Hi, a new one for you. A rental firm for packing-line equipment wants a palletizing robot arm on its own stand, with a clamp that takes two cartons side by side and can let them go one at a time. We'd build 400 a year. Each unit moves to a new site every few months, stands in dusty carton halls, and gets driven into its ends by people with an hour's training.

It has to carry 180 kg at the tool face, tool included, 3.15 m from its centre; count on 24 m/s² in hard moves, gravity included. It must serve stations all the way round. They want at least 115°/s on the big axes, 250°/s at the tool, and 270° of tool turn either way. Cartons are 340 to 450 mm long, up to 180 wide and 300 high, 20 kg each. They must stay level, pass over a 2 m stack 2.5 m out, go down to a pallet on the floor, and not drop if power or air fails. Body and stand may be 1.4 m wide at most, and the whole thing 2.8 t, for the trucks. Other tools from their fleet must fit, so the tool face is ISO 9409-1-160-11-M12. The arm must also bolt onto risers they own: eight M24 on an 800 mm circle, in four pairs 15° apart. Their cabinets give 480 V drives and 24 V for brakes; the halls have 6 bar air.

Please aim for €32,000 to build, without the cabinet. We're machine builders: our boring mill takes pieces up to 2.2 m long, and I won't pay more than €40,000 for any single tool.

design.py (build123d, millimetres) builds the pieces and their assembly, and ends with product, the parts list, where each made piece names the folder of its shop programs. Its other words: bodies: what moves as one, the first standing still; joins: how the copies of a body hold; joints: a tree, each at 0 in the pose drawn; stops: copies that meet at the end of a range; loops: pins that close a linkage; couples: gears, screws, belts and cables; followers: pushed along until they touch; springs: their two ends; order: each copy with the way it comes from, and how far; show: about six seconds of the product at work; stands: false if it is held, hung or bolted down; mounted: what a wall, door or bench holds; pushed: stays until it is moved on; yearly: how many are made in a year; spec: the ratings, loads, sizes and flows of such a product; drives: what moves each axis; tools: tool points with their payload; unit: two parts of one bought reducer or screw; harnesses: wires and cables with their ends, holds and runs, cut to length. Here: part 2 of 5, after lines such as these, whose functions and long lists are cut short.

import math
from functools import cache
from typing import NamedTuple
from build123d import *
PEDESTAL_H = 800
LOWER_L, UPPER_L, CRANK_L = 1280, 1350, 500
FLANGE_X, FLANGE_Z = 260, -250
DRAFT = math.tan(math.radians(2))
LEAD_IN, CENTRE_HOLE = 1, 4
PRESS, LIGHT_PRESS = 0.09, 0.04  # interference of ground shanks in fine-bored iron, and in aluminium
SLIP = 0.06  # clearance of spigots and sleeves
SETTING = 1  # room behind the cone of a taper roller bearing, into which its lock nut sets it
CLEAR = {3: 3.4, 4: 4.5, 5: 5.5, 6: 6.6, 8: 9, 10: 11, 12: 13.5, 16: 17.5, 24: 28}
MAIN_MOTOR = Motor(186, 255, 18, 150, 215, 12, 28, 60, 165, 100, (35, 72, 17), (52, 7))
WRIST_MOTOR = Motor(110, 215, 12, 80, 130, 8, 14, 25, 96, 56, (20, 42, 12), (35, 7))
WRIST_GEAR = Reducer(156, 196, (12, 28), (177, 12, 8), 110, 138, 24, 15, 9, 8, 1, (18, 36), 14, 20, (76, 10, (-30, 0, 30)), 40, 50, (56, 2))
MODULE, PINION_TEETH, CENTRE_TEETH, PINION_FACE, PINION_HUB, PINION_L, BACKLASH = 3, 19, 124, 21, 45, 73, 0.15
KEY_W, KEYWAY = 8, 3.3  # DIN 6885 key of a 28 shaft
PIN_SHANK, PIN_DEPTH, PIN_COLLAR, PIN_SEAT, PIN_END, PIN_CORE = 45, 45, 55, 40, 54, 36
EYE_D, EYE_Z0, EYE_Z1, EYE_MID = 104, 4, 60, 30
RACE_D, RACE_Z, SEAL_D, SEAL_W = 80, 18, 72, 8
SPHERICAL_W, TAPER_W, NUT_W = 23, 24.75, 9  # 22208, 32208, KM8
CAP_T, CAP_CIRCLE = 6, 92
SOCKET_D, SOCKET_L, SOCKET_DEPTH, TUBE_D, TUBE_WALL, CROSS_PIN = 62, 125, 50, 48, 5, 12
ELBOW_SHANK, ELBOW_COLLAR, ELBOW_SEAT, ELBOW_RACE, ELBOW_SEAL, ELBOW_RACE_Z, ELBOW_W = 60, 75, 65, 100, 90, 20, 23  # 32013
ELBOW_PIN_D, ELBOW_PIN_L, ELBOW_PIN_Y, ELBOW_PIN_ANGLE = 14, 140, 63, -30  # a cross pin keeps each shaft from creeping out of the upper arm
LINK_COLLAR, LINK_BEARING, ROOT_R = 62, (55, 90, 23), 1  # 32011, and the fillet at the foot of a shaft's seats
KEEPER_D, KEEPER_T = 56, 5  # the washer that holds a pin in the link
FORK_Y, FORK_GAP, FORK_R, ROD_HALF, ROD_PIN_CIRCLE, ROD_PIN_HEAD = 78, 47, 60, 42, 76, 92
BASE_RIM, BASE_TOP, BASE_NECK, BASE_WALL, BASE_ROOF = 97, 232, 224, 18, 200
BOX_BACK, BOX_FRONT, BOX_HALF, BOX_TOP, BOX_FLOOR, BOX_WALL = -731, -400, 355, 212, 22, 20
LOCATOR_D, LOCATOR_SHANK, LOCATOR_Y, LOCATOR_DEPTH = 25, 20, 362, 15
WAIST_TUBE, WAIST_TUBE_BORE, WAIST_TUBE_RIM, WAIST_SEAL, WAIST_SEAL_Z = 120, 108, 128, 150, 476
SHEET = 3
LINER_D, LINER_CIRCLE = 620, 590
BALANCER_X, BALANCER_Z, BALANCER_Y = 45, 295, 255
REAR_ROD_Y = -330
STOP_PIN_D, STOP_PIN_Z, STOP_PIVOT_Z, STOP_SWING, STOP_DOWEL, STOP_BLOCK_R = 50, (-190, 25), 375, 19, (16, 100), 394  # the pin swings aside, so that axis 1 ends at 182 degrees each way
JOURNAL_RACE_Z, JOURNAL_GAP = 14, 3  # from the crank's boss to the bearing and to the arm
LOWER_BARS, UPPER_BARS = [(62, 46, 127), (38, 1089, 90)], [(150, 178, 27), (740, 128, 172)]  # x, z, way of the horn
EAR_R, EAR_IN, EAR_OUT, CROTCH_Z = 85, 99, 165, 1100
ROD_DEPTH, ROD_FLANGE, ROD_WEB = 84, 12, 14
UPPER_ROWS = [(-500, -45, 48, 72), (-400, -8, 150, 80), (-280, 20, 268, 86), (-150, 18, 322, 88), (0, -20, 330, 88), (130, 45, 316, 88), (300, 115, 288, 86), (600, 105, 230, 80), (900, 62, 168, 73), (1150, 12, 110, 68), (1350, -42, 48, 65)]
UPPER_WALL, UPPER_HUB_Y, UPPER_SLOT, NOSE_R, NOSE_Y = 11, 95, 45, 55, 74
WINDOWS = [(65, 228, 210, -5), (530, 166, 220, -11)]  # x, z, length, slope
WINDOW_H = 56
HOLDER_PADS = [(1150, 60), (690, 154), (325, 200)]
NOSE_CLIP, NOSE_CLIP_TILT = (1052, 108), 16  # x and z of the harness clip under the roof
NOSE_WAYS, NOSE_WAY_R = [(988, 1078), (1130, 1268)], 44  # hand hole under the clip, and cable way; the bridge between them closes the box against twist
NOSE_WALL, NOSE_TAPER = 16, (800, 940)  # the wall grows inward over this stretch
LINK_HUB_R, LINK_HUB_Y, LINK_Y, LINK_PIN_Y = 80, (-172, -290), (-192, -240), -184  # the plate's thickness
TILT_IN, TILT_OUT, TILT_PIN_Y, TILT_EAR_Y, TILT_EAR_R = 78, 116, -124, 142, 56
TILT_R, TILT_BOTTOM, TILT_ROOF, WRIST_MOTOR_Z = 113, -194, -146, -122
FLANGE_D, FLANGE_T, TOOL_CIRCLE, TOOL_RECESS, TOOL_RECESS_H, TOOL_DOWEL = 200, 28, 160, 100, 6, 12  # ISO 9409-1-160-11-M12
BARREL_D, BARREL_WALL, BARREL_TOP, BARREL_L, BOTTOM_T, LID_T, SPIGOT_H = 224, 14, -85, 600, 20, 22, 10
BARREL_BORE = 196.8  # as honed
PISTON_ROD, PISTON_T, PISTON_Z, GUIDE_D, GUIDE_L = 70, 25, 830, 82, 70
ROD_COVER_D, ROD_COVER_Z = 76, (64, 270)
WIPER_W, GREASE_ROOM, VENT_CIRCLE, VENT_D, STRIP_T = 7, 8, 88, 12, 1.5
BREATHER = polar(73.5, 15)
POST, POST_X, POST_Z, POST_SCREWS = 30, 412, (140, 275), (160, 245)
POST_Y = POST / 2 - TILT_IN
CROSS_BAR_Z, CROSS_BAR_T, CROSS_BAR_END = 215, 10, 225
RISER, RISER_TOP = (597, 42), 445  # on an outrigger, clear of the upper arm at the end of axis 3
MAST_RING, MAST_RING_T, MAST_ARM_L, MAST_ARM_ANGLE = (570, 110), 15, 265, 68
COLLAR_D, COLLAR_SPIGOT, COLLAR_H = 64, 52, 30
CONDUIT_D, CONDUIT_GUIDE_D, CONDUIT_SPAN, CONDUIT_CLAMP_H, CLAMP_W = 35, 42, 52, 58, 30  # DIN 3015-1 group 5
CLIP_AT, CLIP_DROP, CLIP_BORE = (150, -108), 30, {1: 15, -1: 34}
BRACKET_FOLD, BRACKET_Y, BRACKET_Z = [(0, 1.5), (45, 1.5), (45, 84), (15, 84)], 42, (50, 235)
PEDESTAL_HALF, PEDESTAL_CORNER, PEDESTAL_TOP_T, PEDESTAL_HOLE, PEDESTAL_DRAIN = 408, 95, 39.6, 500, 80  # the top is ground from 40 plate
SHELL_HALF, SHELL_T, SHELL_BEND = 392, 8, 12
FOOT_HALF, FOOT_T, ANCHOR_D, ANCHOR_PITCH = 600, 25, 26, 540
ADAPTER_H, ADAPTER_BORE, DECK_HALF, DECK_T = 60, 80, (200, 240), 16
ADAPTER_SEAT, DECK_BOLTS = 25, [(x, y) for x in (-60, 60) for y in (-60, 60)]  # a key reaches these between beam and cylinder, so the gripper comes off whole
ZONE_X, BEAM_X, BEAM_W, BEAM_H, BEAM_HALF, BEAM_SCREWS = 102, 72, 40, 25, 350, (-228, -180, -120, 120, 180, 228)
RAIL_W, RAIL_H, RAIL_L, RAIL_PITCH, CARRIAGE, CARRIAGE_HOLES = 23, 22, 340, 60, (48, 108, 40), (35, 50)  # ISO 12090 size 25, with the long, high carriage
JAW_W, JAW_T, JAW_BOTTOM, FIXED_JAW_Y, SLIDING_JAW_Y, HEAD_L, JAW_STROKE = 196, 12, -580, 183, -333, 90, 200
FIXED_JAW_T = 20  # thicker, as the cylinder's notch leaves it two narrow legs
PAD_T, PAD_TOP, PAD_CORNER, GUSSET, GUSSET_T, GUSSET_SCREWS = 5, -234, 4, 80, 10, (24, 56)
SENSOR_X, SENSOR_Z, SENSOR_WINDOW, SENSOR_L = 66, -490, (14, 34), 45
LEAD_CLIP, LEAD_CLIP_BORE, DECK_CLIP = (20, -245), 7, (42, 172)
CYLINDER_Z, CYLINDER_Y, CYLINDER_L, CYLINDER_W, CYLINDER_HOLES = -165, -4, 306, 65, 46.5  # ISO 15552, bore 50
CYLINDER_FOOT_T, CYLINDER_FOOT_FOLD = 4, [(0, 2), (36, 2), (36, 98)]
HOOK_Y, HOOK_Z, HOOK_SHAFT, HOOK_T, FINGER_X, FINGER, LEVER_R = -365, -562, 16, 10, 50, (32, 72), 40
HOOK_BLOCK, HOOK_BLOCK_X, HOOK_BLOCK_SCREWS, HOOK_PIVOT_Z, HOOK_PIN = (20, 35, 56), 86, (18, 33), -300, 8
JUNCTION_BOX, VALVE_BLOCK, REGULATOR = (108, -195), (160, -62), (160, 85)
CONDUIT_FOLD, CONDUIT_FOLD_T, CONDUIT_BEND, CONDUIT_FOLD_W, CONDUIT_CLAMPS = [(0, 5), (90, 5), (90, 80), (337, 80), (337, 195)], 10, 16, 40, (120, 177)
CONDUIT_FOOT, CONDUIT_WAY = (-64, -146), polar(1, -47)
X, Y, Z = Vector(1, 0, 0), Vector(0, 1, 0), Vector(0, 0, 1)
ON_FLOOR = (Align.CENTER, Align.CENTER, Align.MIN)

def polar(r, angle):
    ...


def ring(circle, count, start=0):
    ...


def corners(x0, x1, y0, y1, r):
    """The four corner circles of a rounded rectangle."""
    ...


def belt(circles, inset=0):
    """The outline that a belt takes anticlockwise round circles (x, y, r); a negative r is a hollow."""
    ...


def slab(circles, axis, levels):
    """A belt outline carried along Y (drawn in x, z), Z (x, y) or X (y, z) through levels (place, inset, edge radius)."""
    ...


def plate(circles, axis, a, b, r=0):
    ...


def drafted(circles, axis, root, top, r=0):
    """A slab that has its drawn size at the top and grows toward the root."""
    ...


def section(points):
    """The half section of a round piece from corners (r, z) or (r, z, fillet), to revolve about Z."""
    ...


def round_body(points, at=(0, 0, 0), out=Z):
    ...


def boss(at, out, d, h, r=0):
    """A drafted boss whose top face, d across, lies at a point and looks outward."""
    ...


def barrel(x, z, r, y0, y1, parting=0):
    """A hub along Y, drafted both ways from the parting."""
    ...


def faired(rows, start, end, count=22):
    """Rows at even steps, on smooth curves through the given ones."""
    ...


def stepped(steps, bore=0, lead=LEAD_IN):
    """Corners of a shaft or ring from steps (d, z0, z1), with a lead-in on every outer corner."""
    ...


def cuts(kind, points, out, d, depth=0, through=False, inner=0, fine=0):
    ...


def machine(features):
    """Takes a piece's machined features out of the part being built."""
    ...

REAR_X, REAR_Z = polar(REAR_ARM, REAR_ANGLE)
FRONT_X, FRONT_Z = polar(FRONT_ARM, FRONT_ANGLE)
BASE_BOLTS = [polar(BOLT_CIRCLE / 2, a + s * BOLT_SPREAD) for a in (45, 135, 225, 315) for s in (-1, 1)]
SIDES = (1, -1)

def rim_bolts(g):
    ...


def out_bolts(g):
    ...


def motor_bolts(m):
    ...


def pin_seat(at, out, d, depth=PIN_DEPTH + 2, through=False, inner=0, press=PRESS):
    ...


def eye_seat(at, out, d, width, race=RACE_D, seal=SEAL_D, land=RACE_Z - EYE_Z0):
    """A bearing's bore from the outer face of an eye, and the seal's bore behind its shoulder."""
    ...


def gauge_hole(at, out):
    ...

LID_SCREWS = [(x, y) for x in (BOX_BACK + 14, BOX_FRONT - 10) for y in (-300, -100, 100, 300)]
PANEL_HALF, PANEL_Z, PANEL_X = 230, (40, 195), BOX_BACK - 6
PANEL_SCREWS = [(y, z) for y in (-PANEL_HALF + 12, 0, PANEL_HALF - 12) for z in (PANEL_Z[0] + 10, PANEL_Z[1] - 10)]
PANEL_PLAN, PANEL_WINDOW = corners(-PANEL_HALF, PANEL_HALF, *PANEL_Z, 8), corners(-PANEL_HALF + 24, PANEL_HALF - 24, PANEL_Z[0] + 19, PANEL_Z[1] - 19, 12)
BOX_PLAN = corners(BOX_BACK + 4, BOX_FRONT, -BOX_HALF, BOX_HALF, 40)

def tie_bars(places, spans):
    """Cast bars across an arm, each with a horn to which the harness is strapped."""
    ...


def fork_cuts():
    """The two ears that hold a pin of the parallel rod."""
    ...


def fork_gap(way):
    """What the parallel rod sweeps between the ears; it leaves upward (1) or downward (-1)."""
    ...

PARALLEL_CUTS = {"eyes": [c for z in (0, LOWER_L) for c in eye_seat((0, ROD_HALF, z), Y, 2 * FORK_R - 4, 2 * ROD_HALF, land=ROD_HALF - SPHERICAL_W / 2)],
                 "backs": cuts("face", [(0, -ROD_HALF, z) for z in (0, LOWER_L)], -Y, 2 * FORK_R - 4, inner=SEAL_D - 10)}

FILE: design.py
@cache
def parallel_rod_casting():
    half, flare = ROD_DEPTH / 2, 300
    with BuildPart() as p:
        waist = [(half + flare, z, -flare) for z in (110, LOWER_L - 110)]
        outline = [(0, 0, FORK_R - 6), *waist, (0, LOWER_L, FORK_R - 6), *[(-x, z, r) for x, z, r in waist[::-1]]]
        add(slab(outline, Y, [(4 - ROD_HALF, 2, 8), (0, 0, 0), (ROD_HALF - 4, 2, 8)]))
        add([barrel(0, z, FORK_R - 2, -ROD_HALF, ROD_HALF) for z in (0, LOWER_L)])
        for s in SIDES:
            add(drafted(corners(ROD_FLANGE + 2 - half, half - ROD_FLANGE - 2, 85, LOWER_L - 85, 24), Y, s * ROD_HALF, s * ROD_WEB / 2, 8), mode=Mode.SUBTRACT)
    return p.part


def make_parallel_rod():
    with BuildPart() as p:
        add(parallel_rod_casting())
        machine(PARALLEL_CUTS)
    return p.part


def upper_arm_loft(wall, start=0, end=0):
    wires = []
    for x, low, top, half in faired(UPPER_ROWS, -CRANK_L, UPPER_L, 30):
        outline = [(half - 26, low + 29, 26), (half - 26, top - 30, 26), (0, top - 40, 40), (26 - half, top - 30, 26), (26 - half, low + 29, 26), (0, low + 40, 40)]
        growth = min(max((x - NOSE_TAPER[0]) / (NOSE_TAPER[1] - NOSE_TAPER[0]), 0), 1)
        wires.append(Plane.YZ.offset(x) * belt(outline, wall * (1 + growth * (NOSE_WALL / UPPER_WALL - 1))))
    arm = Solid.make_loft(wires)
    return arm.split(Plane.YZ.offset(start)).split(Plane.YZ.offset(end), Keep.BOTTOM) if wall else arm


def upper_half(x):
    return round(next(faired(UPPER_ROWS, x, x + 1, 2))[3])


def upper_floor(x):
    return round(next(faired(UPPER_ROWS, x, x + 1, 2))[1])


def upper_arm_rooms():
    """The hollow of the arm, its side windows, the cable ways at elbow and nose, and the gap of the tail's fork."""
    windows = [Pos(x, 0, z) * Rot(0, -slope, 0) * plate(corners(-length / 2, length / 2, -WINDOW_H / 2, WINDOW_H / 2, 22), Y, -upper_half(x) - 6, upper_half(x) + 6) for x, z, length, slope in WINDOWS]
    elbow = plate(corners(-100, 125, -UPPER_SLOT, UPPER_SLOT, 22), Z, -130, 100)
    nose = [plate([(a + NOSE_WAY_R, 0, NOSE_WAY_R), (b - NOSE_WAY_R, 0, NOSE_WAY_R)], Z, -70, upper_floor(a) + 2 * NOSE_WALL) for a, b in NOSE_WAYS]
    return [upper_arm_loft(UPPER_WALL, -385, 1275), *windows, elbow, *nose, fork_gap(-1), round_body(stepped([(PIN_CORE, -NOSE_Y, NOSE_Y)], lead=0), (UPPER_L, 0, 0), Y)]


ELBOW_PIN_WAY, ELBOW_PIN_R = X.rotate(Axis.Y, -ELBOW_PIN_ANGLE), EAR_R + 2
UPPER_CUTS = fork_cuts() | {
    "elbow": [c for s in SIDES for at in [[(0, s * UPPER_HUB_Y, 0)]] for c in cuts("face", at, Y * s, 2 * EAR_R) + cuts("bore", at, Y * s, ELBOW_SHANK, UPPER_HUB_Y - UPPER_SLOT, True)],
    "cross pins": cuts("ream", [ELBOW_PIN_WAY * ELBOW_PIN_R + Y * s * ELBOW_PIN_Y for s in SIDES], ELBOW_PIN_WAY, ELBOW_PIN_D, 2 * ELBOW_PIN_R, True),
    "nose": [c for s in SIDES for c in pin_seat((UPPER_L, s * NOSE_Y, 0), Y * s, 2 * NOSE_R, inner=PIN_CORE)],
    "holders": [c for s, pads in ((1, HOLDER_PADS), (-1, HOLDER_PADS[:1])) for x, z in pads for c in cuts("tap", [(x, s * (upper_half(x) + 3), z + dz) for dz in (-17, 17)], Y * s, 10, NOSE_WALL + 6, True)],
    "clip screw": [c for x, z in [polar(1, -90 - NOSE_CLIP_TILT)] for c in cuts("tap", [(NOSE_CLIP[0], CLIP_DROP, NOSE_CLIP[1])], (x, 0, z), 6, 12)],
}


def upper_arm_hubs():
    hubs = [barrel(-CRANK_L, 0, FORK_R, -FORK_Y, FORK_Y), barrel(0, 0, EAR_R, -UPPER_HUB_Y, UPPER_HUB_Y), barrel(UPPER_L, 0, NOSE_R, -NOSE_Y, NOSE_Y)]
    hubs += [boss(c.at, c.out, 22, 16) for c in UPPER_CUTS["clip screw"]]
    return hubs + tie_bars(UPPER_BARS, [(6 - upper_half(x), upper_half(x) - 6) for x, *_ in UPPER_BARS])


@cache
def upper_arm_skin():
    with BuildPart() as p:
        add(upper_arm_loft(0))
        for s, pads in ((1, HOLDER_PADS), (-1, HOLDER_PADS[:1])):
            add([drafted([(x, z - 17, 14), (x, z + 17, 14)], Y, s * (upper_half(x) - 7), s * (upper_half(x) + 3)) for x, z in pads])
    return p.part


@cache
def upper_arm_casting():
    hollow, *openings = upper_arm_rooms()
    with BuildPart() as p:
        add(upper_arm_skin())
        add(hollow, mode=Mode.SUBTRACT)
        add(upper_arm_hubs())
        add(openings, mode=Mode.SUBTRACT)
    return p.part


def make_upper_arm():
    with BuildPart() as p:
        add(upper_arm_casting())
        machine(UPPER_CUTS)
    return p.part


LINK_SEATS = (LINK_BEARING[2] + 12, TAPER_W + 24)  # depth of the inner and outer bearing's bore
LINK_CUTS = {
    "inner bearing": cuts("face", [(0, LINK_HUB_Y[0], 0)], Y, 2 * LINK_HUB_R) + cuts("bore", [(0, LINK_HUB_Y[0], 0)], Y, LINK_BEARING[1], LINK_SEATS[0], inner=SEAL_D - 4),
    "outer bearing": cuts("face", [(0, LINK_HUB_Y[1], 0)], -Y, 2 * LINK_HUB_R) + cuts("bore", [(0, LINK_HUB_Y[1], 0)], -Y, RACE_D, LINK_SEATS[1], inner=SEAL_D - 4),
    "front pin": pin_seat((FRONT_X, LINK_PIN_Y, FRONT_Z), Y, 76, LINK_PIN_Y - LINK_Y[1] + 2, True, PIN_CORE, LIGHT_PRESS),
    "rear pin": pin_seat((REAR_X, REAR_ROD_Y, REAR_Z), -Y, 72, inner=PIN_CORE, press=LIGHT_PRESS),
    "washer seats": cuts("face", [(FRONT_X, LINK_Y[1] - 2, FRONT_Z)], -Y, KEEPER_D + 8) + cuts("face", [(REAR_X, LINK_Y[0] + 2, REAR_Z)], Y, KEEPER_D + 8),
}


@cache
def link_casting():
    (inner, outer), mid = LINK_Y, sum(LINK_Y) / 2
    with BuildPart() as p:
        outline = [(0, 0, 74), (446, -186, -400), (FRONT_X, FRONT_Z, 50), (-40, 120, 190), (REAR_X, REAR_Z, 50), (-363, -310, -400)]
        add(slab(outline, Y, [(inner, 1, 6), (mid, 0, 0), (outer, 1, 6)]))
        for window in ([(135, 205, 16), (255, 297, 14), (125, 275, 16)], [(-125, 125, 16), (-125, 232, 16), (-280, 182, 20)]):
            add(slab(window, Y, [(inner + 1, -1, 0), (mid, 0, 0), (outer - 1, -1, 0)]), mode=Mode.SUBTRACT)
        for face, floor in ((inner + 1, mid + 7), (outer - 1, mid - 7)):
            add(drafted([(45, 125, 20), (55, 258, 20), (-55, 240, 20), (-50, 120, 20)], Y, face, floor, 6), mode=Mode.SUBTRACT)
        add(barrel(0, 0, LINK_HUB_R, *LINK_HUB_Y[::-1], mid))
        add([boss((FRONT_X, LINK_PIN_Y, FRONT_Z), Y, 76, 20), boss((REAR_X, REAR_ROD_Y, REAR_Z), -Y, 72, mid - REAR_ROD_Y)])
        add([boss(c.at, c.out, c.d, 8) for c in LINK_CUTS["washer seats"]])
        add(round_body(stepped([(SEAL_D - 4, *LINK_HUB_Y[::-1])], lead=0), out=Y), mode=Mode.SUBTRACT)
        add(round_body(stepped([(PIN_CORE, REAR_ROD_Y, inner + 2)], lead=0), (REAR_X, 0, REAR_Z), Y), mode=Mode.SUBTRACT)
    return p.part


def make_link():
    with BuildPart() as p:
        add(link_casting())
        machine(LINK_CUTS)
    return p.part


TILT_CUTS = {
    "gear seat": cuts("face", [(FLANGE_X, 0, TILT_BOTTOM)], -Z, 2 * TILT_R, inner=WRIST_GEAR.case - 10) + cuts("bore", [(FLANGE_X, 0, TILT_BOTTOM)], -Z, WRIST_GEAR.case, TILT_ROOF - TILT_BOTTOM, inner=WRIST_GEAR.case - 10)
    + cuts("bore", [(FLANGE_X, 0, TILT_ROOF)], -Z, WRIST_MOTOR.spigot, WRIST_MOTOR_Z - TILT_ROOF, True, WRIST_MOTOR.spigot - 10),
    "gear screws": cuts("tap", [(FLANGE_X + x, y, TILT_BOTTOM) for x, y in rim_bolts(WRIST_GEAR)], -Z, 8, 18),
    "motor seat": cuts("face", [(FLANGE_X, 0, WRIST_MOTOR_Z)], Z, 146, inner=WRIST_MOTOR.spigot - 10) + cuts("lead-in", [(FLANGE_X, 0, WRIST_MOTOR_Z)], Z, WRIST_MOTOR.spigot, LEAD_IN),
    "motor screws": cuts("tap", [(FLANGE_X + x, y, WRIST_MOTOR_Z) for x, y in motor_bolts(WRIST_MOTOR)], Z, 8, 16),
    "ears": [c for s in SIDES for c in eye_seat((0, s * TILT_EAR_Y, 0), Y * s, 2 * TILT_EAR_R, TILT_EAR_Y - TILT_IN, land=RACE_Z + SETTING - EYE_Z0)],
    "rod pin": pin_seat((FRONT_X, TILT_PIN_Y, FRONT_Z), -Y, 84, -TILT_PIN_Y - TILT_IN, True),
    "clip screws": [c for s in SIDES for c in cuts("tap", [(CLIP_AT[0], s * TILT_OUT, CLIP_AT[1])], Y * s, 6, 14)],
    "oil plugs": [c for s in SIDES for x, y in [polar(1, s * 20)] for c in cuts("tap", [(FLANGE_X + x * TILT_R, y * TILT_R, TILT_ROOF - 8)], (x, y, 0), 10, TILT_R - WRIST_GEAR.case / 2 + 1, True, fine=1)],  # to fill and to vent
    "grease plugs": [c for s in SIDES for c in cuts("tap", [(0, s * (TILT_EAR_Y - 16), -TILT_EAR_R - 1)], -Z, 10, TILT_EAR_R - RACE_D / 2 + 2, True, fine=1)],
    "gauge hole": gauge_hole((FLANGE_X + TILT_R, 0, TILT_BOTTOM + 12), X),
    "post screws": cuts("tap", [(POST_X, -TILT_IN, z) for z in POST_SCREWS], Y, 8, 18),
}


@cache
def tilt_housing_casting():
    with BuildPart() as p:
        right = [(150, -130, 45), (345, -150, 25), (400, 140, 32), (FRONT_X, FRONT_Z, 54), (135, 55, -45), (0, 0, TILT_EAR_R - 4)]
        left = [(150, -130, 45), (290, -150, 25), (230, -30, -70), (0, 0, TILT_EAR_R - 4)]
        for s, outline in ((-1, right), (1, left)):
            add(slab(outline, Y, [(s * TILT_IN, 0, 3), (s * TILT_OUT, 2, 12)]))
            add(boss((0, s * TILT_EAR_Y, 0), Y * s, 2 * TILT_EAR_R, TILT_EAR_Y - TILT_IN))
        add(slab([(195, -100, 20), (325, -95, 20), (362, 205, 18), (205, -5, 20)], Y, [(-TILT_OUT - 1, -6, 0), (10 - TILT_OUT, 4, 5)]), mode=Mode.SUBTRACT)
        add(boss((FRONT_X, TILT_PIN_Y, FRONT_Z), -Y, 84, 20))
        add(round_body([(0, TILT_BOTTOM), (TILT_R, TILT_BOTTOM), (TILT_R, WRIST_MOTOR_Z - 16, 10), (76, WRIST_MOTOR_Z - 7), (0, WRIST_MOTOR_Z - 7)], (FLANGE_X, 0, 0)))
        add(drafted(corners(FLANGE_X - 57, FLANGE_X + 57, -57, 57, 10), Z, WRIST_MOTOR_Z - 14, WRIST_MOTOR_Z))
        add(plate([(170, -155, 14), (118, -120, 12)], Y, -TILT_IN - 10, TILT_IN + 10))
    return p.part


def make_tilt_housing():
    with BuildPart() as p:
        add(tilt_housing_casting())
        machine(TILT_CUTS)
    return p.part


EYE_CUTS = {"bearing": eye_seat((0, 0, EYE_Z1), Z, EYE_D, EYE_Z1 - EYE_Z0), "cap screws": cuts("tap", [(x, y, EYE_Z1) for x, y in ring(CAP_CIRCLE, 4, 45)], Z, 5, 12)}
CROSS_PIN_X = SOCKET_L - SOCKET_DEPTH / 2
ROD_EYE_CUTS = EYE_CUTS | {
    "socket": cuts("face", [(SOCKET_L, 0, EYE_MID)], X, SOCKET_D) + cuts("bore", [(SOCKET_L, 0, EYE_MID)], X, TUBE_D + 0.1, SOCKET_DEPTH),
    "cross pin": cuts("ream", [(CROSS_PIN_X, 0, EYE_MID + SOCKET_D / 2)], Z, CROSS_PIN, SOCKET_D, True),
}


def eye_section():
    return section([(0, EYE_Z0), (EYE_D / 2, EYE_Z0, 4), (EYE_D / 2 + 1, EYE_MID), (EYE_D / 2, EYE_Z1), (0, EYE_Z1)])


@cache
def rod_eye_casting():
    with BuildPart() as p:
        revolve(eye_section(), Axis.Z)
        add(round_body([(0, 30), (22, 30), (22, 58, 10), (SOCKET_D / 2, 72, 10), (SOCKET_D / 2, SOCKET_L), (0, SOCKET_L)], (0, 0, EYE_MID), X))
    return p.part


def make_rod_eye():
    with BuildPart() as p:
        add(rod_eye_casting())
        machine(ROD_EYE_CUTS)
    return p.part


# The lid is drawn like a rod eye: its x runs down the barrel
BARREL_BOLTS = ring(BARREL_D - BARREL_WALL, 8, 22.5)
LID_FACE, JACK_Y = -BARREL_TOP - LID_T, 76
BALANCER_LID_CUTS = EYE_CUTS | {
    "joint": cuts("face", [(-BARREL_TOP, 0, EYE_MID)], X, BARREL_D),
    "screws": cuts("drill", [(-BARREL_TOP, y, EYE_MID + z) for y, z in BARREL_BOLTS], X, CLEAR[6], LID_T, True),
    "screw seats": cuts("spot", [(LID_FACE, y, EYE_MID + z) for y, z in BARREL_BOLTS], -X, 11, 8),
    "plug seats": cuts("spot", [(LID_FACE, s * JACK_Y, EYE_MID) for s in SIDES], -X, 22, 1),
    "jack holes": cuts("tap", [(-BARREL_TOP, s * JACK_Y, EYE_MID) for s in SIDES], X, 12, LID_T, True),
}


@cache
def balancer_lid_casting():
    with BuildPart() as p:
        revolve(eye_section(), Axis.Z)
        add(slab([(0, 0, 40), (66, -42, 8), (66, 42, 8)], Z, [(EYE_Z0 + 5, 1, 4), (EYE_MID, 0, 0), (EYE_Z1 - 7, 1, 4)]))
        roof = slab(corners(LID_FACE, BARREL_D, -BARREL_D, BARREL_D, 10), Z, [(EYE_MID + k * BARREL_D, abs(k) * BARREL_D * DRAFT, 0) for k in (-1, 0, 1)])
        add(round_body(stepped([(BARREL_D, LID_FACE - 1, -BARREL_TOP)], lead=0), (0, 0, EYE_MID), X) & roof)
    return p.part


def make_balancer_lid():
    with BuildPart() as p:
        add(balancer_lid_casting())
        machine(BALANCER_LID_CUTS)
    return p.part


# ======== Turned pieces: each is revolved from its list of corners
def turned(corners_rz, features=None, centre=False):
    with BuildPart() as p:
        revolve(section(corners_rz), Axis.Z)
        if centre:
            with Locations((0, 0, max(q[1] for q in corners_rz) - CENTRE_HOLE)):
                Cone(0, CENTRE_HOLE * math.tan(math.radians(30)), CENTRE_HOLE, align=ON_FLOOR, mode=Mode.SUBTRACT)
        if features:
            machine(features)
    return p.part


def filleted(corners_rz, *roots):
    """The same corners, with a fillet in each root (d, z)."""
    return [(r, z, ROOT_R) if (2 * r, z) in roots else (r, z) for r, z in corners_rz]


ELBOW_NUT_Z = ELBOW_RACE_Z + ELBOW_W
ELBOW_STEPS = [(ELBOW_SHANK + PRESS, 2 + UPPER_SLOT - UPPER_HUB_Y, 0), (ELBOW_COLLAR, 0, ELBOW_RACE_Z - SETTING), (ELBOW_SEAT, ELBOW_RACE_Z - SETTING, ELBOW_NUT_Z + 14)]
BALANCER_SEAT = BALANCER_Y - UPPER_HUB_Y
LINK_Z = [-y - UPPER_HUB_Y for y in LINK_HUB_Y]
LINK_RACES = (LINK_Z[0] + LINK_SEATS[0], LINK_Z[1] - LINK_SEATS[1])  # the two shoulders in the link's hub
LINK_SHOULDER = LINK_RACES[0] - LINK_BEARING[2]
ROD_RACE_Z = FORK_Y - SPHERICAL_W / 2
BARREL_END, BUSH_L = BARREL_TOP - BARREL_L, GUIDE_L - WIPER_W - GREASE_ROOM

PIVOT_PIN = stepped([(PIN_SHANK + PRESS, -PIN_DEPTH, 0), (PIN_COLLAR, 0, RACE_Z), (PIN_SEAT, RACE_Z, PIN_END)])
JOURNAL = stepped([(PIN_SHANK + PRESS, -32, 0), (PIN_COLLAR, 0, JOURNAL_RACE_Z - 1), (PIN_SEAT - 0.02, JOURNAL_RACE_Z - 1, JOURNAL_RACE_Z + SPHERICAL_W - 1)])  # the bearing floats on it: the two reducers locate the crank and the arm
LEFT_SHAFT = filleted(stepped(ELBOW_STEPS + [(PIN_COLLAR, ELBOW_NUT_Z + 14, BALANCER_SEAT + RACE_Z), (PIN_SEAT, BALANCER_SEAT + RACE_Z, BALANCER_SEAT + PIN_END)]), (PIN_COLLAR, ELBOW_NUT_Z + 14), (PIN_SEAT, BALANCER_SEAT + RACE_Z))

RIGHT_STEPS = [(LINK_COLLAR, ELBOW_NUT_Z + 14, LINK_SHOULDER), (LINK_BEARING[0], LINK_SHOULDER, LINK_RACES[0] + 2), (PIN_SEAT + 5, LINK_RACES[1] - 5, LINK_RACES[1] - 2),
               (PIN_SEAT, LINK_RACES[1] - 2, LINK_RACES[1] + PIN_END - RACE_Z)]  # a cone joins the two seats
RIGHT_SHAFT = filleted(stepped(ELBOW_STEPS + RIGHT_STEPS), (LINK_BEARING[0], LINK_SHOULDER), (PIN_SEAT, LINK_RACES[1] - 2))
EYE_CAP = [(0, EYE_Z1 - 2), (35, EYE_Z1 - 2), (35, RACE_Z + SPHERICAL_W), *stepped([(RACE_D - SLIP, RACE_Z + SPHERICAL_W, EYE_Z1), (EYE_D, EYE_Z1, EYE_Z1 + CAP_T), (56, EYE_Z1 + CAP_T, EYE_Z1 + CAP_T + 3)])[:-1]]
ROD_SEAT = PIN_SEAT - 0.03
ROD_PIN = filleted(stepped([(ROD_PIN_HEAD, -6, 0), (PIN_COLLAR - SLIP, 0, ROD_RACE_Z), (ROD_SEAT, ROD_RACE_Z, 125)]), (ROD_SEAT, ROD_RACE_Z))
ROD_SLEEVE = stepped([(PIN_COLLAR - SLIP, ROD_RACE_Z + SPHERICAL_W, 2 * FORK_Y)])[:-2] + [(15, 2 * FORK_Y), (15, 142), (CLEAR[12] / 2, 142), (CLEAR[12] / 2, 128), (PIN_SEAT / 2, 128), (PIN_SEAT / 2, ROD_RACE_Z + SPHERICAL_W + 1), (PIN_SEAT / 2 + 1, ROD_RACE_Z + SPHERICAL_W)]
SEAL_CARRIER = stepped([(RACE_D + PRESS, 0, ROD_HALF - SPHERICAL_W / 2)], SEAL_D, 0.5)
CABLE_TUBE = stepped([(WAIST_TUBE_RIM, BASE_ROOF - 8, BASE_ROOF), (WAIST_TUBE + PRESS, BASE_ROOF, BASE_TOP - 4), (WAIST_TUBE - SLIP, BASE_TOP, WAIST_SEAL_Z + 4)], WAIST_TUBE_BORE)
GUIDE_PIN = stepped([(LOCATOR_SHANK + 0.03, -2 * LOCATOR_DEPTH, 0), (LOCATOR_D - SLIP, 0, LOCATOR_DEPTH)])  # its head is captive between pedestal and base
TOOL_FLANGE = stepped([(FLANGE_D, 0, FLANGE_T)])[:-2] + [(WRIST_GEAR.pilot / 2 + 1, FLANGE_T), (WRIST_GEAR.pilot / 2, FLANGE_T - 1), (WRIST_GEAR.pilot / 2, FLANGE_T - 6), (0, FLANGE_T - 6), (0, TOOL_RECESS_H), (TOOL_RECESS / 2, TOOL_RECESS_H), (TOOL_RECESS / 2, 1), (TOOL_RECESS / 2 + 1, 0)]
ADAPTER = stepped([(FLANGE_D, -ADAPTER_H, 0), (TOOL_RECESS - SLIP, 0, TOOL_RECESS_H - 1)], ADAPTER_BORE)
BARREL_BOTTOM = stepped([(BARREL_D, -BOTTOM_T, 0), (BARREL_BORE - 0.3, 0, SPIGOT_H), (104, SPIGOT_H, GUIDE_L - BOTTOM_T)], GUIDE_D)
GUIDE_BUSH = stepped([(GUIDE_D + PRESS, 0, BUSH_L), (GUIDE_D + 10, BUSH_L, BUSH_L + 5)], PISTON_ROD + 0.1)  # the bore closes to size as it is pressed in
PISTON = stepped([(106, PISTON_Z - 10, PISTON_Z), (BARREL_BORE - 1, PISTON_Z, PISTON_Z + PISTON_T)], PIN_SEAT + 0.2)
PISTON_GROOVE = (BARREL_BORE - 2 * STRIP_T - 0.1, PISTON_Z + 5, PISTON_Z + 20)  # for a guide strip 15 wide
STOP_PIN = stepped([(STOP_PIN_D, *STOP_PIN_Z)], lead=2)
PULL_ROD = stepped([(TUBE_D - SLIP, SOCKET_L - SOCKET_DEPTH + 1, SOCKET_L), (PISTON_ROD - 0.1, SOCKET_L, PISTON_Z - 10), (PIN_SEAT, PISTON_Z - 10, PISTON_Z + PISTON_T + 12)])
ROD_COVER = stepped([(ROD_COVER_D, *ROD_COVER_Z)], PISTON_ROD, 0.5)
RING_COLLAR = stepped([(COLLAR_SPIGOT, -MAST_RING_T, 0), (COLLAR_D, 0, COLLAR_H)], CONDUIT_D + 10)
PINION_BLANK = stepped([(MODULE * (PINION_TEETH + 2), 0, PINION_FACE), (PINION_HUB, PINION_FACE, PINION_L)], MAIN_MOTOR.shaft, 0.5)

EYE_CAP_CUTS = {"screws": cuts("drill", [(x, y, EYE_Z1 + CAP_T) for x, y in ring(CAP_CIRCLE, 4, 45)], Z, CLEAR[5], CAP_T, True)}
ELBOW_SHAFT_CUTS = {"cross pin": cuts("ream", [(ELBOW_SHANK / 2 + 1, 0, ELBOW_PIN_Y - UPPER_HUB_Y)], X, ELBOW_PIN_D, ELBOW_SHANK + 2, True)}
PIVOT_PIN_CUTS = {"keeper screw": cuts("tap", [(0, 0, -PIN_DEPTH)], -Z, 12, 24)}
ROD_PIN_CUTS = {"screws": cuts("drill", [(x, y, -6) for x, y in ring(ROD_PIN_CIRCLE, 4, 45)], -Z, CLEAR[6], 6, True), "draw screw": cuts("tap", [(0, 0, 125)], Z, 12, 26)}
TOOL_BOLTS, TOOL_PIN = ring(TOOL_CIRCLE, 6, 30), (TOOL_CIRCLE / 2, 0, 0)
FLANGE_SEAT = TOOL_RECESS_H + 11
FLANGE_CUTS = {
    "screw seats": cuts("spot", [(x, y, TOOL_RECESS_H) for x, y in out_bolts(WRIST_GEAR)], -Z, 17, FLANGE_SEAT - TOOL_RECESS_H),
    "gear screws": cuts("drill", [(x, y, FLANGE_SEAT) for x, y in out_bolts(WRIST_GEAR)], -Z, CLEAR[10], FLANGE_T - FLANGE_SEAT, True),
    "tool screws": cuts("tap", [(x, y, 0) for x, y in ring(TOOL_CIRCLE, 12)[1:]], -Z, 12, FLANGE_T, True),
    "dowel": cuts("ream", [TOOL_PIN], -Z, TOOL_DOWEL, 16),
    "drain plug": cuts("tap", [(0, 0, TOOL_RECESS_H)], -Z, 10, FLANGE_T - TOOL_RECESS_H - 6, True, fine=1),
    "gauge hole": gauge_hole((FLANGE_D / 2, 0, FLANGE_T / 2), X),
}
PULL_ROD_CUTS = {"cross pin": cuts("ream", [(TUBE_D / 2, 0, CROSS_PIN_X)], X, CROSS_PIN, TUBE_D, True)}
PISTON_CUTS = {"vents": cuts("drill", [(x, y, PISTON_Z + PISTON_T) for x, y in ring(VENT_CIRCLE, 6)], Z, VENT_D, PISTON_T + 10, True)}
BOTTOM_CUTS = {
    "breather": cuts("tap", [(*BREATHER, -BOTTOM_T)], -Z, 10, BOTTOM_T + SPIGOT_H, True, fine=1),
    "grease way": cuts("drill", [(0, BARREL_D / 2, WIPER_W + GREASE_ROOM / 2 - BOTTOM_T)], Y, 6, (BARREL_D - GUIDE_D) / 2 + 1, True),
    "grease nipple": cuts("tap", [(0, BARREL_D / 2, WIPER_W + GREASE_ROOM / 2 - BOTTOM_T)], Y, 8, 8, fine=1),
}
STOP_PIN_CUTS = {"pivot": cuts("ream", [(STOP_PIN_D / 2, 0, 0)], X, STOP_DOWEL[0] + 0.1, STOP_PIN_D, True)}
ADAPTER_CUTS = {
    "screw seats": cuts("spot", [(x, y, -ADAPTER_H) for x, y in TOOL_BOLTS], -Z, 20, ADAPTER_H - ADAPTER_SEAT),
    "screws": cuts("drill", [(x, y, 0) for x, y in TOOL_BOLTS], Z, CLEAR[12], ADAPTER_SEAT, True),
    "dowels": cuts("ream", [(x, y, 0) for x, y in ring(TOOL_CIRCLE, 2)], Z, TOOL_DOWEL, ADAPTER_H, True),
    "deck screws": cuts("tap", [(x, y, -ADAPTER_H) for x, y in DECK_BOLTS], -Z, 10, 27),
}


def end_thread(corners_rz):
    """The lock nut's thread on the end of a pin: diameter, pitch, from, to."""
    end = max(q[1] for q in corners_rz)
    return PIN_SEAT, 1.5, end, end - 17


ELBOW_THREAD = (ELBOW_SEAT, 2, ELBOW_NUT_Z + 14, ELBOW_NUT_Z - 4)


def make_pivot_pin():
    return turned(PIVOT_PIN, PIVOT_PIN_CUTS)


def make_crank_journal():
    return turned(JOURNAL)


def make_left_elbow_shaft():
    return turned(LEFT_SHAFT, ELBOW_SHAFT_CUTS, centre=True)


def make_right_elbow_shaft():
    return turned(RIGHT_SHAFT, ELBOW_SHAFT_CUTS, centre=True)


def make_eye_cap():
    return turned(EYE_CAP, EYE_CAP_CUTS)


def make_rod_pin():
    return turned(ROD_PIN, ROD_PIN_CUTS)


def make_rod_sleeve():
    return turned(ROD_SLEEVE)


def make_seal_carrier():
    return turned(SEAL_CARRIER)


def make_cable_tube():
    return turned(CABLE_TUBE)


def make_guide_pin():
    return turned(GUIDE_PIN)


def make_tool_flange():
    return turned(TOOL_FLANGE, FLANGE_CUTS)


def make_gripper_adapter():
    return turned(ADAPTER, ADAPTER_CUTS)


def make_barrel_bottom():
    return turned(BARREL_BOTTOM, BOTTOM_CUTS)


def make_guide_bush():
    return turned(GUIDE_BUSH)


def make_balancer_piston():
    root, *lands = PISTON_GROOVE
    with BuildPart() as p:
        add(turned(PISTON, PISTON_CUTS))
        add(tube(root, BARREL_BORE, *lands), mode=Mode.SUBTRACT)
    return p.part


def make_stop_pin():
    return turned(STOP_PIN, STOP_PIN_CUTS)


def make_pull_rod():
    return turned(PULL_ROD, PULL_ROD_CUTS, centre=True)


def make_rod_cover():
    return turned(ROD_COVER)


def make_ring_collar():
    return turned(RING_COLLAR)


def make_hook_shaft():
    return turned(HOOK_ROD)


def gear_face(teeth):
    """Involute spur teeth of 20 degrees, one of them on the x axis."""
    pitch = MODULE * teeth / 2
    base, root, tip = pitch * math.cos(math.radians(20)), pitch - 1.25 * MODULE, pitch + MODULE
    involute = lambda r: math.degrees(math.tan(a := math.acos(min(base / r, 1))) - a)
    half = lambda r: 90 / teeth - math.degrees(BACKLASH / 2 / pitch) + involute(pitch) - involute(r)
    low, edges = max(base, root), []
    for k in range(teeth):
        at = lambda r, s, k=k: Vector(polar(r, 360 * k / teeth + s * half(r)))
        for s in SIDES:
            edges += [Edge.make_three_point_arc(at(low, s), at((low + tip) / 2, s), at(tip, s))] + ([Edge.make_line(at(root, s), at(low, s))] if low > root else [])
        edges += [Edge.make_three_point_arc(at(tip, -1), at(tip, 0), at(tip, 1)), Edge.make_line(at(root, 1), at(root, -1, k + 1))]
    return Face(Wire(edges))


def make_waist_pinion():
    with BuildPart() as p:
        extrude(gear_face(PINION_TEETH), PINION_L, dir=Z)
        revolve(section([(r + 0.01 * (r > 31.4), z) for r, z in PINION_BLANK]), Axis.Z, mode=Mode.INTERSECT)
        Box(MAIN_MOTOR.shaft / 2 + KEYWAY, KEY_W, PINION_L, align=(Align.MIN, Align.CENTER, Align.MIN), mode=Mode.SUBTRACT)
    return p.part


# ======== Sawn pieces
def bar(box, features):
    """A length of flat or square bar that fills a box, with its holes."""
    low, high = map(Vector, box)
    with BuildPart() as p:
        with Locations(low):
            Box(*(high - low), align=Align.MIN)
        machine(features)
    return p.part


def sunk(points, out, size, thickness):
    """Clearance holes with the screw heads sunk just under the face."""
    depth = size + 0.5
    return cuts("spot", points, out, 2 * size, depth) + cuts("drill", [Vector(p) - out * depth for p in points], out, CLEAR[size], thickness - depth, True)


def tube_ends(length):
    return SOCKET_L - SOCKET_DEPTH + 1, length - SOCKET_L + SOCKET_DEPTH - 1


def tube_cuts(length):
    return {"cross pins": cuts("ream", [(TUBE_D / 2, 0, z) for z in (CROSS_PIN_X, length - CROSS_PIN_X)], X, CROSS_PIN, TUBE_D, True)}


def levelling_tube(length):
    return turned(stepped([(TUBE_D, *tube_ends(length))], TUBE_D - 2 * TUBE_WALL, 0), tube_cuts(length))


def make_rear_tube():
    return levelling_tube(LOWER_L)


def make_front_tube():
    return levelling_tube(UPPER_L)


BARREL_CUTS = {"lid screws": cuts("tap", [(x, y, BARREL_TOP) for x, y in BARREL_BOLTS], Z, 6, 20)}


def make_balancer_barrel():
    return turned(stepped([(BARREL_D, BARREL_END, BARREL_TOP)], BARREL_BORE, 0), BARREL_CUTS)


DECK_TOP = -ADAPTER_H
BEAM_TOP = DECK_TOP - DECK_T
BEAM_Z = BEAM_TOP - BEAM_H
SLIDE_Z = BEAM_Z - CARRIAGE[2]
RAIL_HOLES = [20 + RAIL_PITCH * k for k in range(6)]
CARRIAGE_SCREWS = [(s * CARRIAGE_HOLES[0] / 2, t * CARRIAGE_HOLES[1] / 2) for s in SIDES for t in SIDES]
FIXED_HEAD_SCREWS = [(s * 12, t * 36) for s in SIDES for t in SIDES]
DECK_SCREWS = {s: [(s * (ZONE_X + t * BEAM_X), y, DECK_TOP) for t, free in ((1, BEAM_SCREWS[3]), (-1, BEAM_SCREWS[4])) for y in BEAM_SCREWS if abs(y) != free] for s in SIDES}
CYLINDER_SCREWS = [(s * CYLINDER_HOLES / 2, t * CYLINDER_HOLES / 2) for s in SIDES for t in SIDES]
FOOT_SCREW = 12  # from the edge of a cylinder foot's flange
FOOT_REACH = CYLINDER_FOOT_FOLD[1][0] - CYLINDER_FOOT_T / 2
UNIT_SCREWS = {JUNCTION_BOX: [(-30, 0), (30, 0)], VALVE_BLOCK: [(-18, -55), (-18, 55)], REGULATOR: [(-18, -15), (-18, 15)]}
CONDUIT_FOOT_SCREWS, LUG_SCREWS, HOSE_WAY_Y = (15, 40), (-14, 14), 218

DECK_BOX = ((-DECK_HALF[0], -DECK_HALF[1], BEAM_TOP), (*DECK_HALF, DECK_TOP))
DECK_CUTS = {
    "adapter screws": cuts("drill", [(x, y, DECK_TOP) for x, y in DECK_BOLTS], Z, CLEAR[10], DECK_T, True),
    "dowels": cuts("ream", [(x, y, DECK_TOP) for x, y in ring(TOOL_CIRCLE, 2)], Z, TOOL_DOWEL, DECK_T, True),
    "drain and lead way": cuts("drill", [(0, y, DECK_TOP) for y in (0, HOSE_WAY_Y)], Z, 20, DECK_T, True),
    "clip screw": cuts("tap", [(*DECK_CLIP, DECK_TOP)], Z, 6, DECK_T, True),
    "beam screws": cuts("drill", DECK_SCREWS[1] + DECK_SCREWS[-1], Z, CLEAR[8], DECK_T, True),
    "unit screws": cuts("drill", [(x + dx, y + dy, DECK_TOP) for (x, y), holes in UNIT_SCREWS.items() for dx, dy in holes], Z, CLEAR[5], DECK_T, True),
    "hose ways": cuts("drill", [(s * ZONE_X, HOSE_WAY_Y, DECK_TOP) for s in SIDES], Z, 25, DECK_T, True),
    "bracket screws": cuts("tap", [Vector(*CONDUIT_FOOT, DECK_TOP) + Vector(CONDUIT_WAY) * s for s in CONDUIT_FOOT_SCREWS], Z, 6, DECK_T, True),
}
BEAM_BOX = ((-BEAM_W / 2, -BEAM_HALF, BEAM_Z), (BEAM_W / 2, BEAM_HALF, BEAM_TOP))
BEAM_CUTS = {
    "deck screws": cuts("tap", [(0, y, BEAM_Z) for y in BEAM_SCREWS], -Z, 8, BEAM_H, True),
    "rail screws": cuts("tap", [(0, y - BEAM_HALF, BEAM_Z) for y in RAIL_HOLES], -Z, 6, 15),
    "head screws": cuts("tap", [(x, FIXED_JAW_Y - HEAD_L / 2 + y, BEAM_Z) for x, y in FIXED_HEAD_SCREWS], -Z, 6, 15),
    "foot screws": cuts("tap", [(0, CYLINDER_Y + y, BEAM_Z) for y in (FOOT_REACH - FOOT_SCREW, CYLINDER_L - FOOT_REACH + FOOT_SCREW)], -Z, 6, 15),
}
# A jaw, its head and gussets are drawn with the gripping face on y = 0, looking along +y, and the head's top on z = 0
HEAD_BOX = ((-JAW_W / 2, 0, -JAW_T), (JAW_W / 2, HEAD_L, 0))
HEAD_CUTS = {
    "carriage screws": cuts("drill", [(s * BEAM_X + x, HEAD_L / 2 + y, 0) for s in SIDES for x, y in CARRIAGE_SCREWS], Z, CLEAR[6], JAW_T, True),
    "beam screws": cuts("drill", [(s * BEAM_X + x, HEAD_L / 2 + y, 0) for s in SIDES for x, y in FIXED_HEAD_SCREWS], Z, CLEAR[6], JAW_T, True),
    "gusset screws": sunk([(s * BEAM_X, y, 0) for s in SIDES for y in GUSSET_SCREWS], Z, 5, JAW_T),
}
GUSSET_CUTS = {"head": cuts("tap", [(x, 0, GUSSET_T / 2) for x in GUSSET_SCREWS], -Y, 5, 12), "jaw": cuts("tap", [(0, y, GUSSET_T / 2) for y in GUSSET_SCREWS], -X, 5, 12)}
JAW_CUTS, FIXED_JAW_CUTS = ({"gusset screws": sunk([(s * BEAM_X, -t, -JAW_T - z) for s in SIDES for z in GUSSET_SCREWS], -Y, 5, t)} for t in (JAW_T, FIXED_JAW_T))
FIXED_JAW_BOX = ((-JAW_W / 2, -FIXED_JAW_T, JAW_BOTTOM - BEAM_Z), (JAW_W / 2, 0, 0))
JAW_NOTCH = corners(-CYLINDER_W / 2 - 3, CYLINDER_W / 2 + 3, CYLINDER_Z - BEAM_Z - CYLINDER_W / 2 - 3, 30, 11)
SLIDING_JAW_BOX = ((-JAW_W / 2, -JAW_T, JAW_BOTTOM - SLIDE_Z), (JAW_W / 2, 0, 0))
SLIDING_JAW_CUTS = JAW_CUTS | {
    "piston rod": cuts("drill", [(0, -JAW_T, CYLINDER_Z - SLIDE_Z)], -Y, 16.5, JAW_T, True),
    "block screws": cuts("tap", [(s * HOOK_BLOCK_X, -JAW_T, HOOK_Z - SLIDE_Z + z) for s in SIDES for z in HOOK_BLOCK_SCREWS], -Y, 5, JAW_T, True),
    "lug screws": sunk([(0, 0, HOOK_PIVOT_Z - SLIDE_Z + z) for z in LUG_SCREWS], Y, 5, JAW_T),
    "sensors": cuts("tap", [(s * SENSOR_X, -JAW_T, SENSOR_Z - SLIDE_Z) for s in SIDES], -Y, 12, JAW_T, True, fine=1),
    "clip screws": cuts("tap", [(s * LEAD_CLIP[0], -JAW_T, LEAD_CLIP[1] - SLIDE_Z) for s in SIDES], -Y, 6, JAW_T, True),
}
HOOK_OFFSET = SLIDING_JAW_Y - JAW_T - HOOK_Y
LEVER_TIP = polar(LEVER_R, 135)
LUG_H = HOOK_OFFSET - LEVER_TIP[0]
HOOK_BLOCK_BOX = ((-HOOK_BLOCK[0] / 2, HOOK_OFFSET - HOOK_BLOCK[1], -15), (HOOK_BLOCK[0] / 2, HOOK_OFFSET, HOOK_BLOCK[2] - 15))
HOOK_BLOCK_CUTS = {
    "bore": cuts("ream", [(HOOK_BLOCK[0] / 2, 0, 0)], X, HOOK_SHAFT, HOOK_BLOCK[0], True),
    "screws": cuts("drill", [(0, HOOK_BLOCK_BOX[0][1], z) for z in HOOK_BLOCK_SCREWS], -Y, CLEAR[5], HOOK_BLOCK[1], True),
}
POST_BOX = ((POST_X - POST / 2, -TILT_IN, POST_Z[0]), (POST_X + POST / 2, POST - TILT_IN, POST_Z[1]))
POST_TOP_SCREWS, RISER_SCREWS = ([(x + s * 7, y + s * 7) for s in SIDES] for x, y in ((POST_X, POST_Y), RISER))
POST_CUTS = {
    "housing screws": cuts("drill", [(POST_X, POST - TILT_IN, z) for z in POST_SCREWS], Y, CLEAR[8], POST, True),
    "cross bar screws": cuts("tap", [(POST_BOX[0][0], POST_Y + s * 7, CROSS_BAR_Z + s * 7) for s in SIDES], -X, 5, 14),
    "outrigger screws": cuts("tap", [(x, y, POST_Z[1]) for x, y in POST_TOP_SCREWS], Z, 6, 17),
}
RISER_FOOT = POST_Z[1] + MAST_RING_T
RISER_BOX = tuple((RISER[0] + s * POST / 2, RISER[1] + s * POST / 2, z) for s, z in ((-1, RISER_FOOT), (1, RISER_TOP)))
RISER_CUTS = {"outrigger screws": cuts("tap", [(x, y, RISER_FOOT) for x, y in RISER_SCREWS], -Z, 6, 17), "ring screws": cuts("tap", [(x, y, RISER_TOP) for x, y in RISER_SCREWS], Z, 5, 14)}
CROSS_BAR_X, CROSS_CLAMP_Y, BRACKET_SCREWS = POST_BOX[0][0] - CROSS_BAR_T, CROSS_BAR_END - 36, (10, 26)
CROSS_BAR_BOX = ((CROSS_BAR_X, 1 - TILT_IN, CROSS_BAR_Z - POST / 2), (POST_BOX[0][0], CROSS_BAR_END, CROSS_BAR_Z + POST / 2))
CROSS_BAR_CUTS = {
    "post screws": cuts("drill", [c.at - X * CROSS_BAR_T for c in POST_CUTS["cross bar screws"]], -X, CLEAR[5], CROSS_BAR_T, True),
    "bracket screws": cuts("drill", [(CROSS_BAR_X, BRACKET_Y + y, CROSS_BAR_Z) for y in BRACKET_SCREWS], -X, CLEAR[5], CROSS_BAR_T, True),
    "clamp screws": cuts("tap", [(CROSS_BAR_X, CROSS_CLAMP_Y + s * CONDUIT_SPAN / 2, CROSS_BAR_Z) for s in SIDES], -X, 6, CROSS_BAR_T, True),
}
MAST_ARM_AT = Pos(RISER[0] + 6, RISER[1] - 8, RISER_TOP + MAST_RING_T) * Rot(0, 0, MAST_ARM_ANGLE)
MAST_ARM_BOX = ((0, -POST / 2, 0), (MAST_ARM_L, POST / 2, POST))
MAST_ARM_CUTS = {
    "ring screws": cuts("drill", [(x, 0, POST) for x in (40, 85)], Z, CLEAR[5], POST, True),
    "clamp screws": cuts("tap", [(MAST_ARM_L - 36 + s * CONDUIT_SPAN / 2, POST / 2, POST / 2) for s in SIDES], Y, 6, 14),
    "spare holes": cuts("drill", [(x, 0, POST) for x in (107.5, 130, 152.5, 175)], Z, CLEAR[5], POST, True),
}


def make_gripper_deck():
    return bar(DECK_BOX, DECK_CUTS)


def make_gripper_beam():
    return bar(BEAM_BOX, BEAM_CUTS)


def make_jaw_head():
    return bar(HEAD_BOX, HEAD_CUTS)


def make_sliding_jaw():
    return bar(SLIDING_JAW_BOX, SLIDING_JAW_CUTS)


def make_hook_block():
    return bar(HOOK_BLOCK_BOX, HOOK_BLOCK_CUTS)


def make_mast_post():
    return bar(POST_BOX, POST_CUTS)


def make_mast_riser():
    return bar(RISER_BOX, RISER_CUTS)


def make_cross_bar():
    return bar(CROSS_BAR_BOX, CROSS_BAR_CUTS)


def make_mast_arm():
    return bar(MAST_ARM_BOX, MAST_ARM_CUTS)


def make_fixed_jaw():
    with BuildPart() as p:
        add(bar(FIXED_JAW_BOX, FIXED_JAW_CUTS))
        add(plate(JAW_NOTCH, Y, -FIXED_JAW_T, 0), mode=Mode.SUBTRACT)
    return p.part


# ======== Pieces cut from sheet and plate
def blank(outline, holes=(), windows=()):
    """A flat face from an outline, round holes (x, y, d) and windows."""
    return Face(outline, [Wire.make_circle(d / 2, Plane((x, y, 0))) for x, y, d in holes] + [belt(w) for w in windows])


def flat(face, thickness, features=None):
    with BuildPart() as p:
        extrude(face, thickness, dir=Z)
        if features:
            machine(features)
    return p.part


def folded(fold, thickness, radius, width, features=None):
    """Sheet bent along a middle line (x, z), and as wide as width along y."""
    with BuildPart() as p:
        with BuildSketch(Plane.XZ):
            with BuildLine():
                FilletPolyline(*fold, radius=radius + thickness / 2)
            trace(line_width=thickness)
        extrude(amount=width / 2, both=True)
        if features:
            machine(features)
    return p.part


def octagon(half, cut):
    return [(s * x, s * y) for s in SIDES for x, y in ((half, cut - half), (half, half - cut), (half - cut, half), (cut - half, half))]


SHELL_L = PEDESTAL_H - FOOT_T - PEDESTAL_TOP_T
SHELL_FOLD = [(x, z + SHELL_T / 2) for x, z in ((0, 0), (SHELL_HALF - PEDESTAL_CORNER, 0), (SHELL_HALF, PEDESTAL_CORNER), (SHELL_HALF, 2 * SHELL_HALF - PEDESTAL_CORNER), (SHELL_HALF - PEDESTAL_CORNER, 2 * SHELL_HALF), (0, 2 * SHELL_HALF))]
LINER_SCREWS = ring(LINER_CIRCLE, 4, 45)
PEDESTAL_TOP_CUTS = {
    "bolts": cuts("tap", [(x, y, PEDESTAL_TOP_T) for x, y in BASE_BOLTS], Z, 24, PEDESTAL_TOP_T, True),
    "guide pins": cuts("ream", [(0, s * LOCATOR_Y, PEDESTAL_TOP_T) for s in SIDES], Z, LOCATOR_SHANK, PEDESTAL_TOP_T, True),
    "liner screws": cuts("tap", [(x, y, PEDESTAL_TOP_T) for x, y in LINER_SCREWS], Z, 6, 13),
}
# The connector plate is drawn as seen from behind: its x is the robot's right
SOCKET_SPAN, AIR_THREAD = {"power": 103, "user": 83}, 22  # shells of size 16B and 10B; M22 x 1.5
SOCKET_SCREWS = {k: [(s * 16, t * span / 2) for s in SIDES for t in SIDES] for k, span in SOCKET_SPAN.items()}
PANEL_MID = sum(PANEL_Z) / 2
PANEL_SOCKETS, PANEL_AIR, PANEL_LINK = {"power": 75, "user": -55}, [(8, PANEL_MID + s * 24) for s in SIDES], (-150, PANEL_MID)
GUARD_X, GUARD_T, FINGER_HOLE = 160, 12, 22  # the buttons lie 5 under the guard's face
PANEL_BUTTONS, BUTTON_D, GUARD_SCREWS = [(GUARD_X + x, PANEL_MID + z) for x in (-20, 20) for z in (22, -22)], 16, [(GUARD_X, PANEL_MID + s * 33) for s in SIDES]
SOCKET_WINDOWS = [corners(x - 17.5, x + 17.5, PANEL_MID - half, PANEL_MID + half, 2) for k, x in PANEL_SOCKETS.items() for half in [SOCKET_SPAN[k] / 2 - 8.5]]
BRACKET_MID, BRACKET_WEB = sum(BRACKET_Z) / 2, BRACKET_FOLD[1][0] + SHEET / 2
BRACKET_SOCKET, BRACKET_AIR = (3, 24), [(32, 57), (-26, 57)]
PANEL_HOLES = [(*q, CLEAR[6]) for q in PANEL_SCREWS] + [(*q, AIR_THREAD + 0.5) for q in PANEL_AIR] + [(*q, BUTTON_D + 0.3) for q in PANEL_BUTTONS + [PANEL_LINK]]
PANEL_HOLES += [(x + dx, PANEL_MID + dy, CLEAR[4]) for k, x in PANEL_SOCKETS.items() for dx, dy in SOCKET_SCREWS[k]] + [(*q, CLEAR[4]) for q in GUARD_SCREWS]
GASKETS = {"lid": ([(x, y, r - 1) for x, y, r in BOX_PLAN], [(x, y, r - BOX_WALL) for x, y, r in BOX_PLAN], LID_SCREWS), "plate": (PANEL_PLAN, PANEL_WINDOW, PANEL_SCREWS)}  # outline, window, screws
BRACKET_CUTS = {
    "air": cuts("drill", [(BRACKET_WEB, y, z) for y, z in BRACKET_AIR], X, AIR_THREAD + 0.5, SHEET, True),
    "socket": cuts("drill", [(BRACKET_WEB, *BRACKET_SOCKET)], X, BUTTON_D + 0.3, SHEET, True),
    "bar screws": cuts("drill", [(x, CROSS_BAR_Z - BRACKET_MID, SHEET) for x in BRACKET_SCREWS], Z, CLEAR[5], SHEET, True),
}
CYLINDER_FOOT_W, FOOT_FACE = 2 * BEAM_X + 30, FOOT_REACH + CYLINDER_FOOT_T
CYLINDER_FOOT_CUTS = {
    "beam screws": cuts("drill", [(FOOT_SCREW, s * BEAM_X, CYLINDER_FOOT_T) for s in SIDES], Z, CLEAR[6], CYLINDER_FOOT_T, True),
    "cylinder screws": cuts("drill", [(FOOT_FACE, y, BEAM_Z - CYLINDER_Z + z) for y, z in CYLINDER_SCREWS], X, CLEAR[8], CYLINDER_FOOT_T, True),
    "boss": cuts("drill", [(FOOT_FACE, 0, BEAM_Z - CYLINDER_Z)], X, 41, CYLINDER_FOOT_T, True),
}
CONDUIT_FACE = CONDUIT_FOLD[-1][0] + CONDUIT_FOLD_T / 2
CONDUIT_BRACKET_CUTS = {
    "foot screws": cuts("drill", [(x, 0, CONDUIT_FOLD_T) for x in CONDUIT_FOOT_SCREWS], Z, CLEAR[6], CONDUIT_FOLD_T, True),
    "holder screws": cuts("drill", [(CONDUIT_FACE - CONDUIT_FOLD_T, 0, z + s * 8) for z in CONDUIT_CLAMPS for s in SIDES], -X, CLEAR[5], CONDUIT_FOLD_T, True),
}
MAST_RING_CUTS = {
    "riser screws": sunk([(x, y, MAST_RING_T) for x, y in RISER_SCREWS], Z, 5, MAST_RING_T),
    "arm screws": cuts("tap", [(q.X, q.Y, MAST_RING_T) for c in MAST_ARM_CUTS["ring screws"] for q in [(MAST_ARM_AT * Pos(c.at)).position]], Z, 5, MAST_RING_T, True),
}
LEVER_CUTS = {"pin": cuts("ream", [(*LEVER_TIP, HOOK_T)], Z, HOOK_PIN + 0.1, HOOK_T, True)}
OUTRIGGER_CUTS = {"post screws": cuts("drill", [(x, y, MAST_RING_T) for x, y in POST_TOP_SCREWS], Z, CLEAR[6], MAST_RING_T, True), "riser screws": cuts("drill", [(x, y, 0) for x, y in RISER_SCREWS], -Z, CLEAR[6], MAST_RING_T, True)}
GUARD_CUTS = {"screws": cuts("drill", [(*q, GUARD_T) for q in GUARD_SCREWS], Z, CLEAR[4], GUARD_T, True)}
LUG_CUTS = {"pin": cuts("ream", [(0, 0, HOOK_T)], Z, HOOK_PIN + 0.1, HOOK_T, True), "screws": cuts("tap", [(LUG_H, y, HOOK_T / 2) for y in LUG_SCREWS], X, 5, 12)}
PAD_PLAN = corners(3 - JAW_W / 2, JAW_W / 2 - 3, JAW_BOTTOM + 2, PAD_TOP, PAD_CORNER)
PAD_WINDOW = corners(SENSOR_X - SENSOR_WINDOW[0] / 2, SENSOR_X + SENSOR_WINDOW[0] / 2, SENSOR_Z - SENSOR_WINDOW[1] / 2, SENSOR_Z + SENSOR_WINDOW[1] / 2, PAD_CORNER)
HOOK_COLLAR = HOOK_SHAFT + 4
HOOK_ROD = stepped([(HOOK_SHAFT - 0.2, -JAW_W / 2, 10.3 - HOOK_BLOCK_X), (HOOK_COLLAR, 10.3 - HOOK_BLOCK_X, HOOK_BLOCK_X - 10.3), (HOOK_SHAFT - 0.2, HOOK_BLOCK_X - 10.3, JAW_W / 2)], lead=0.5)
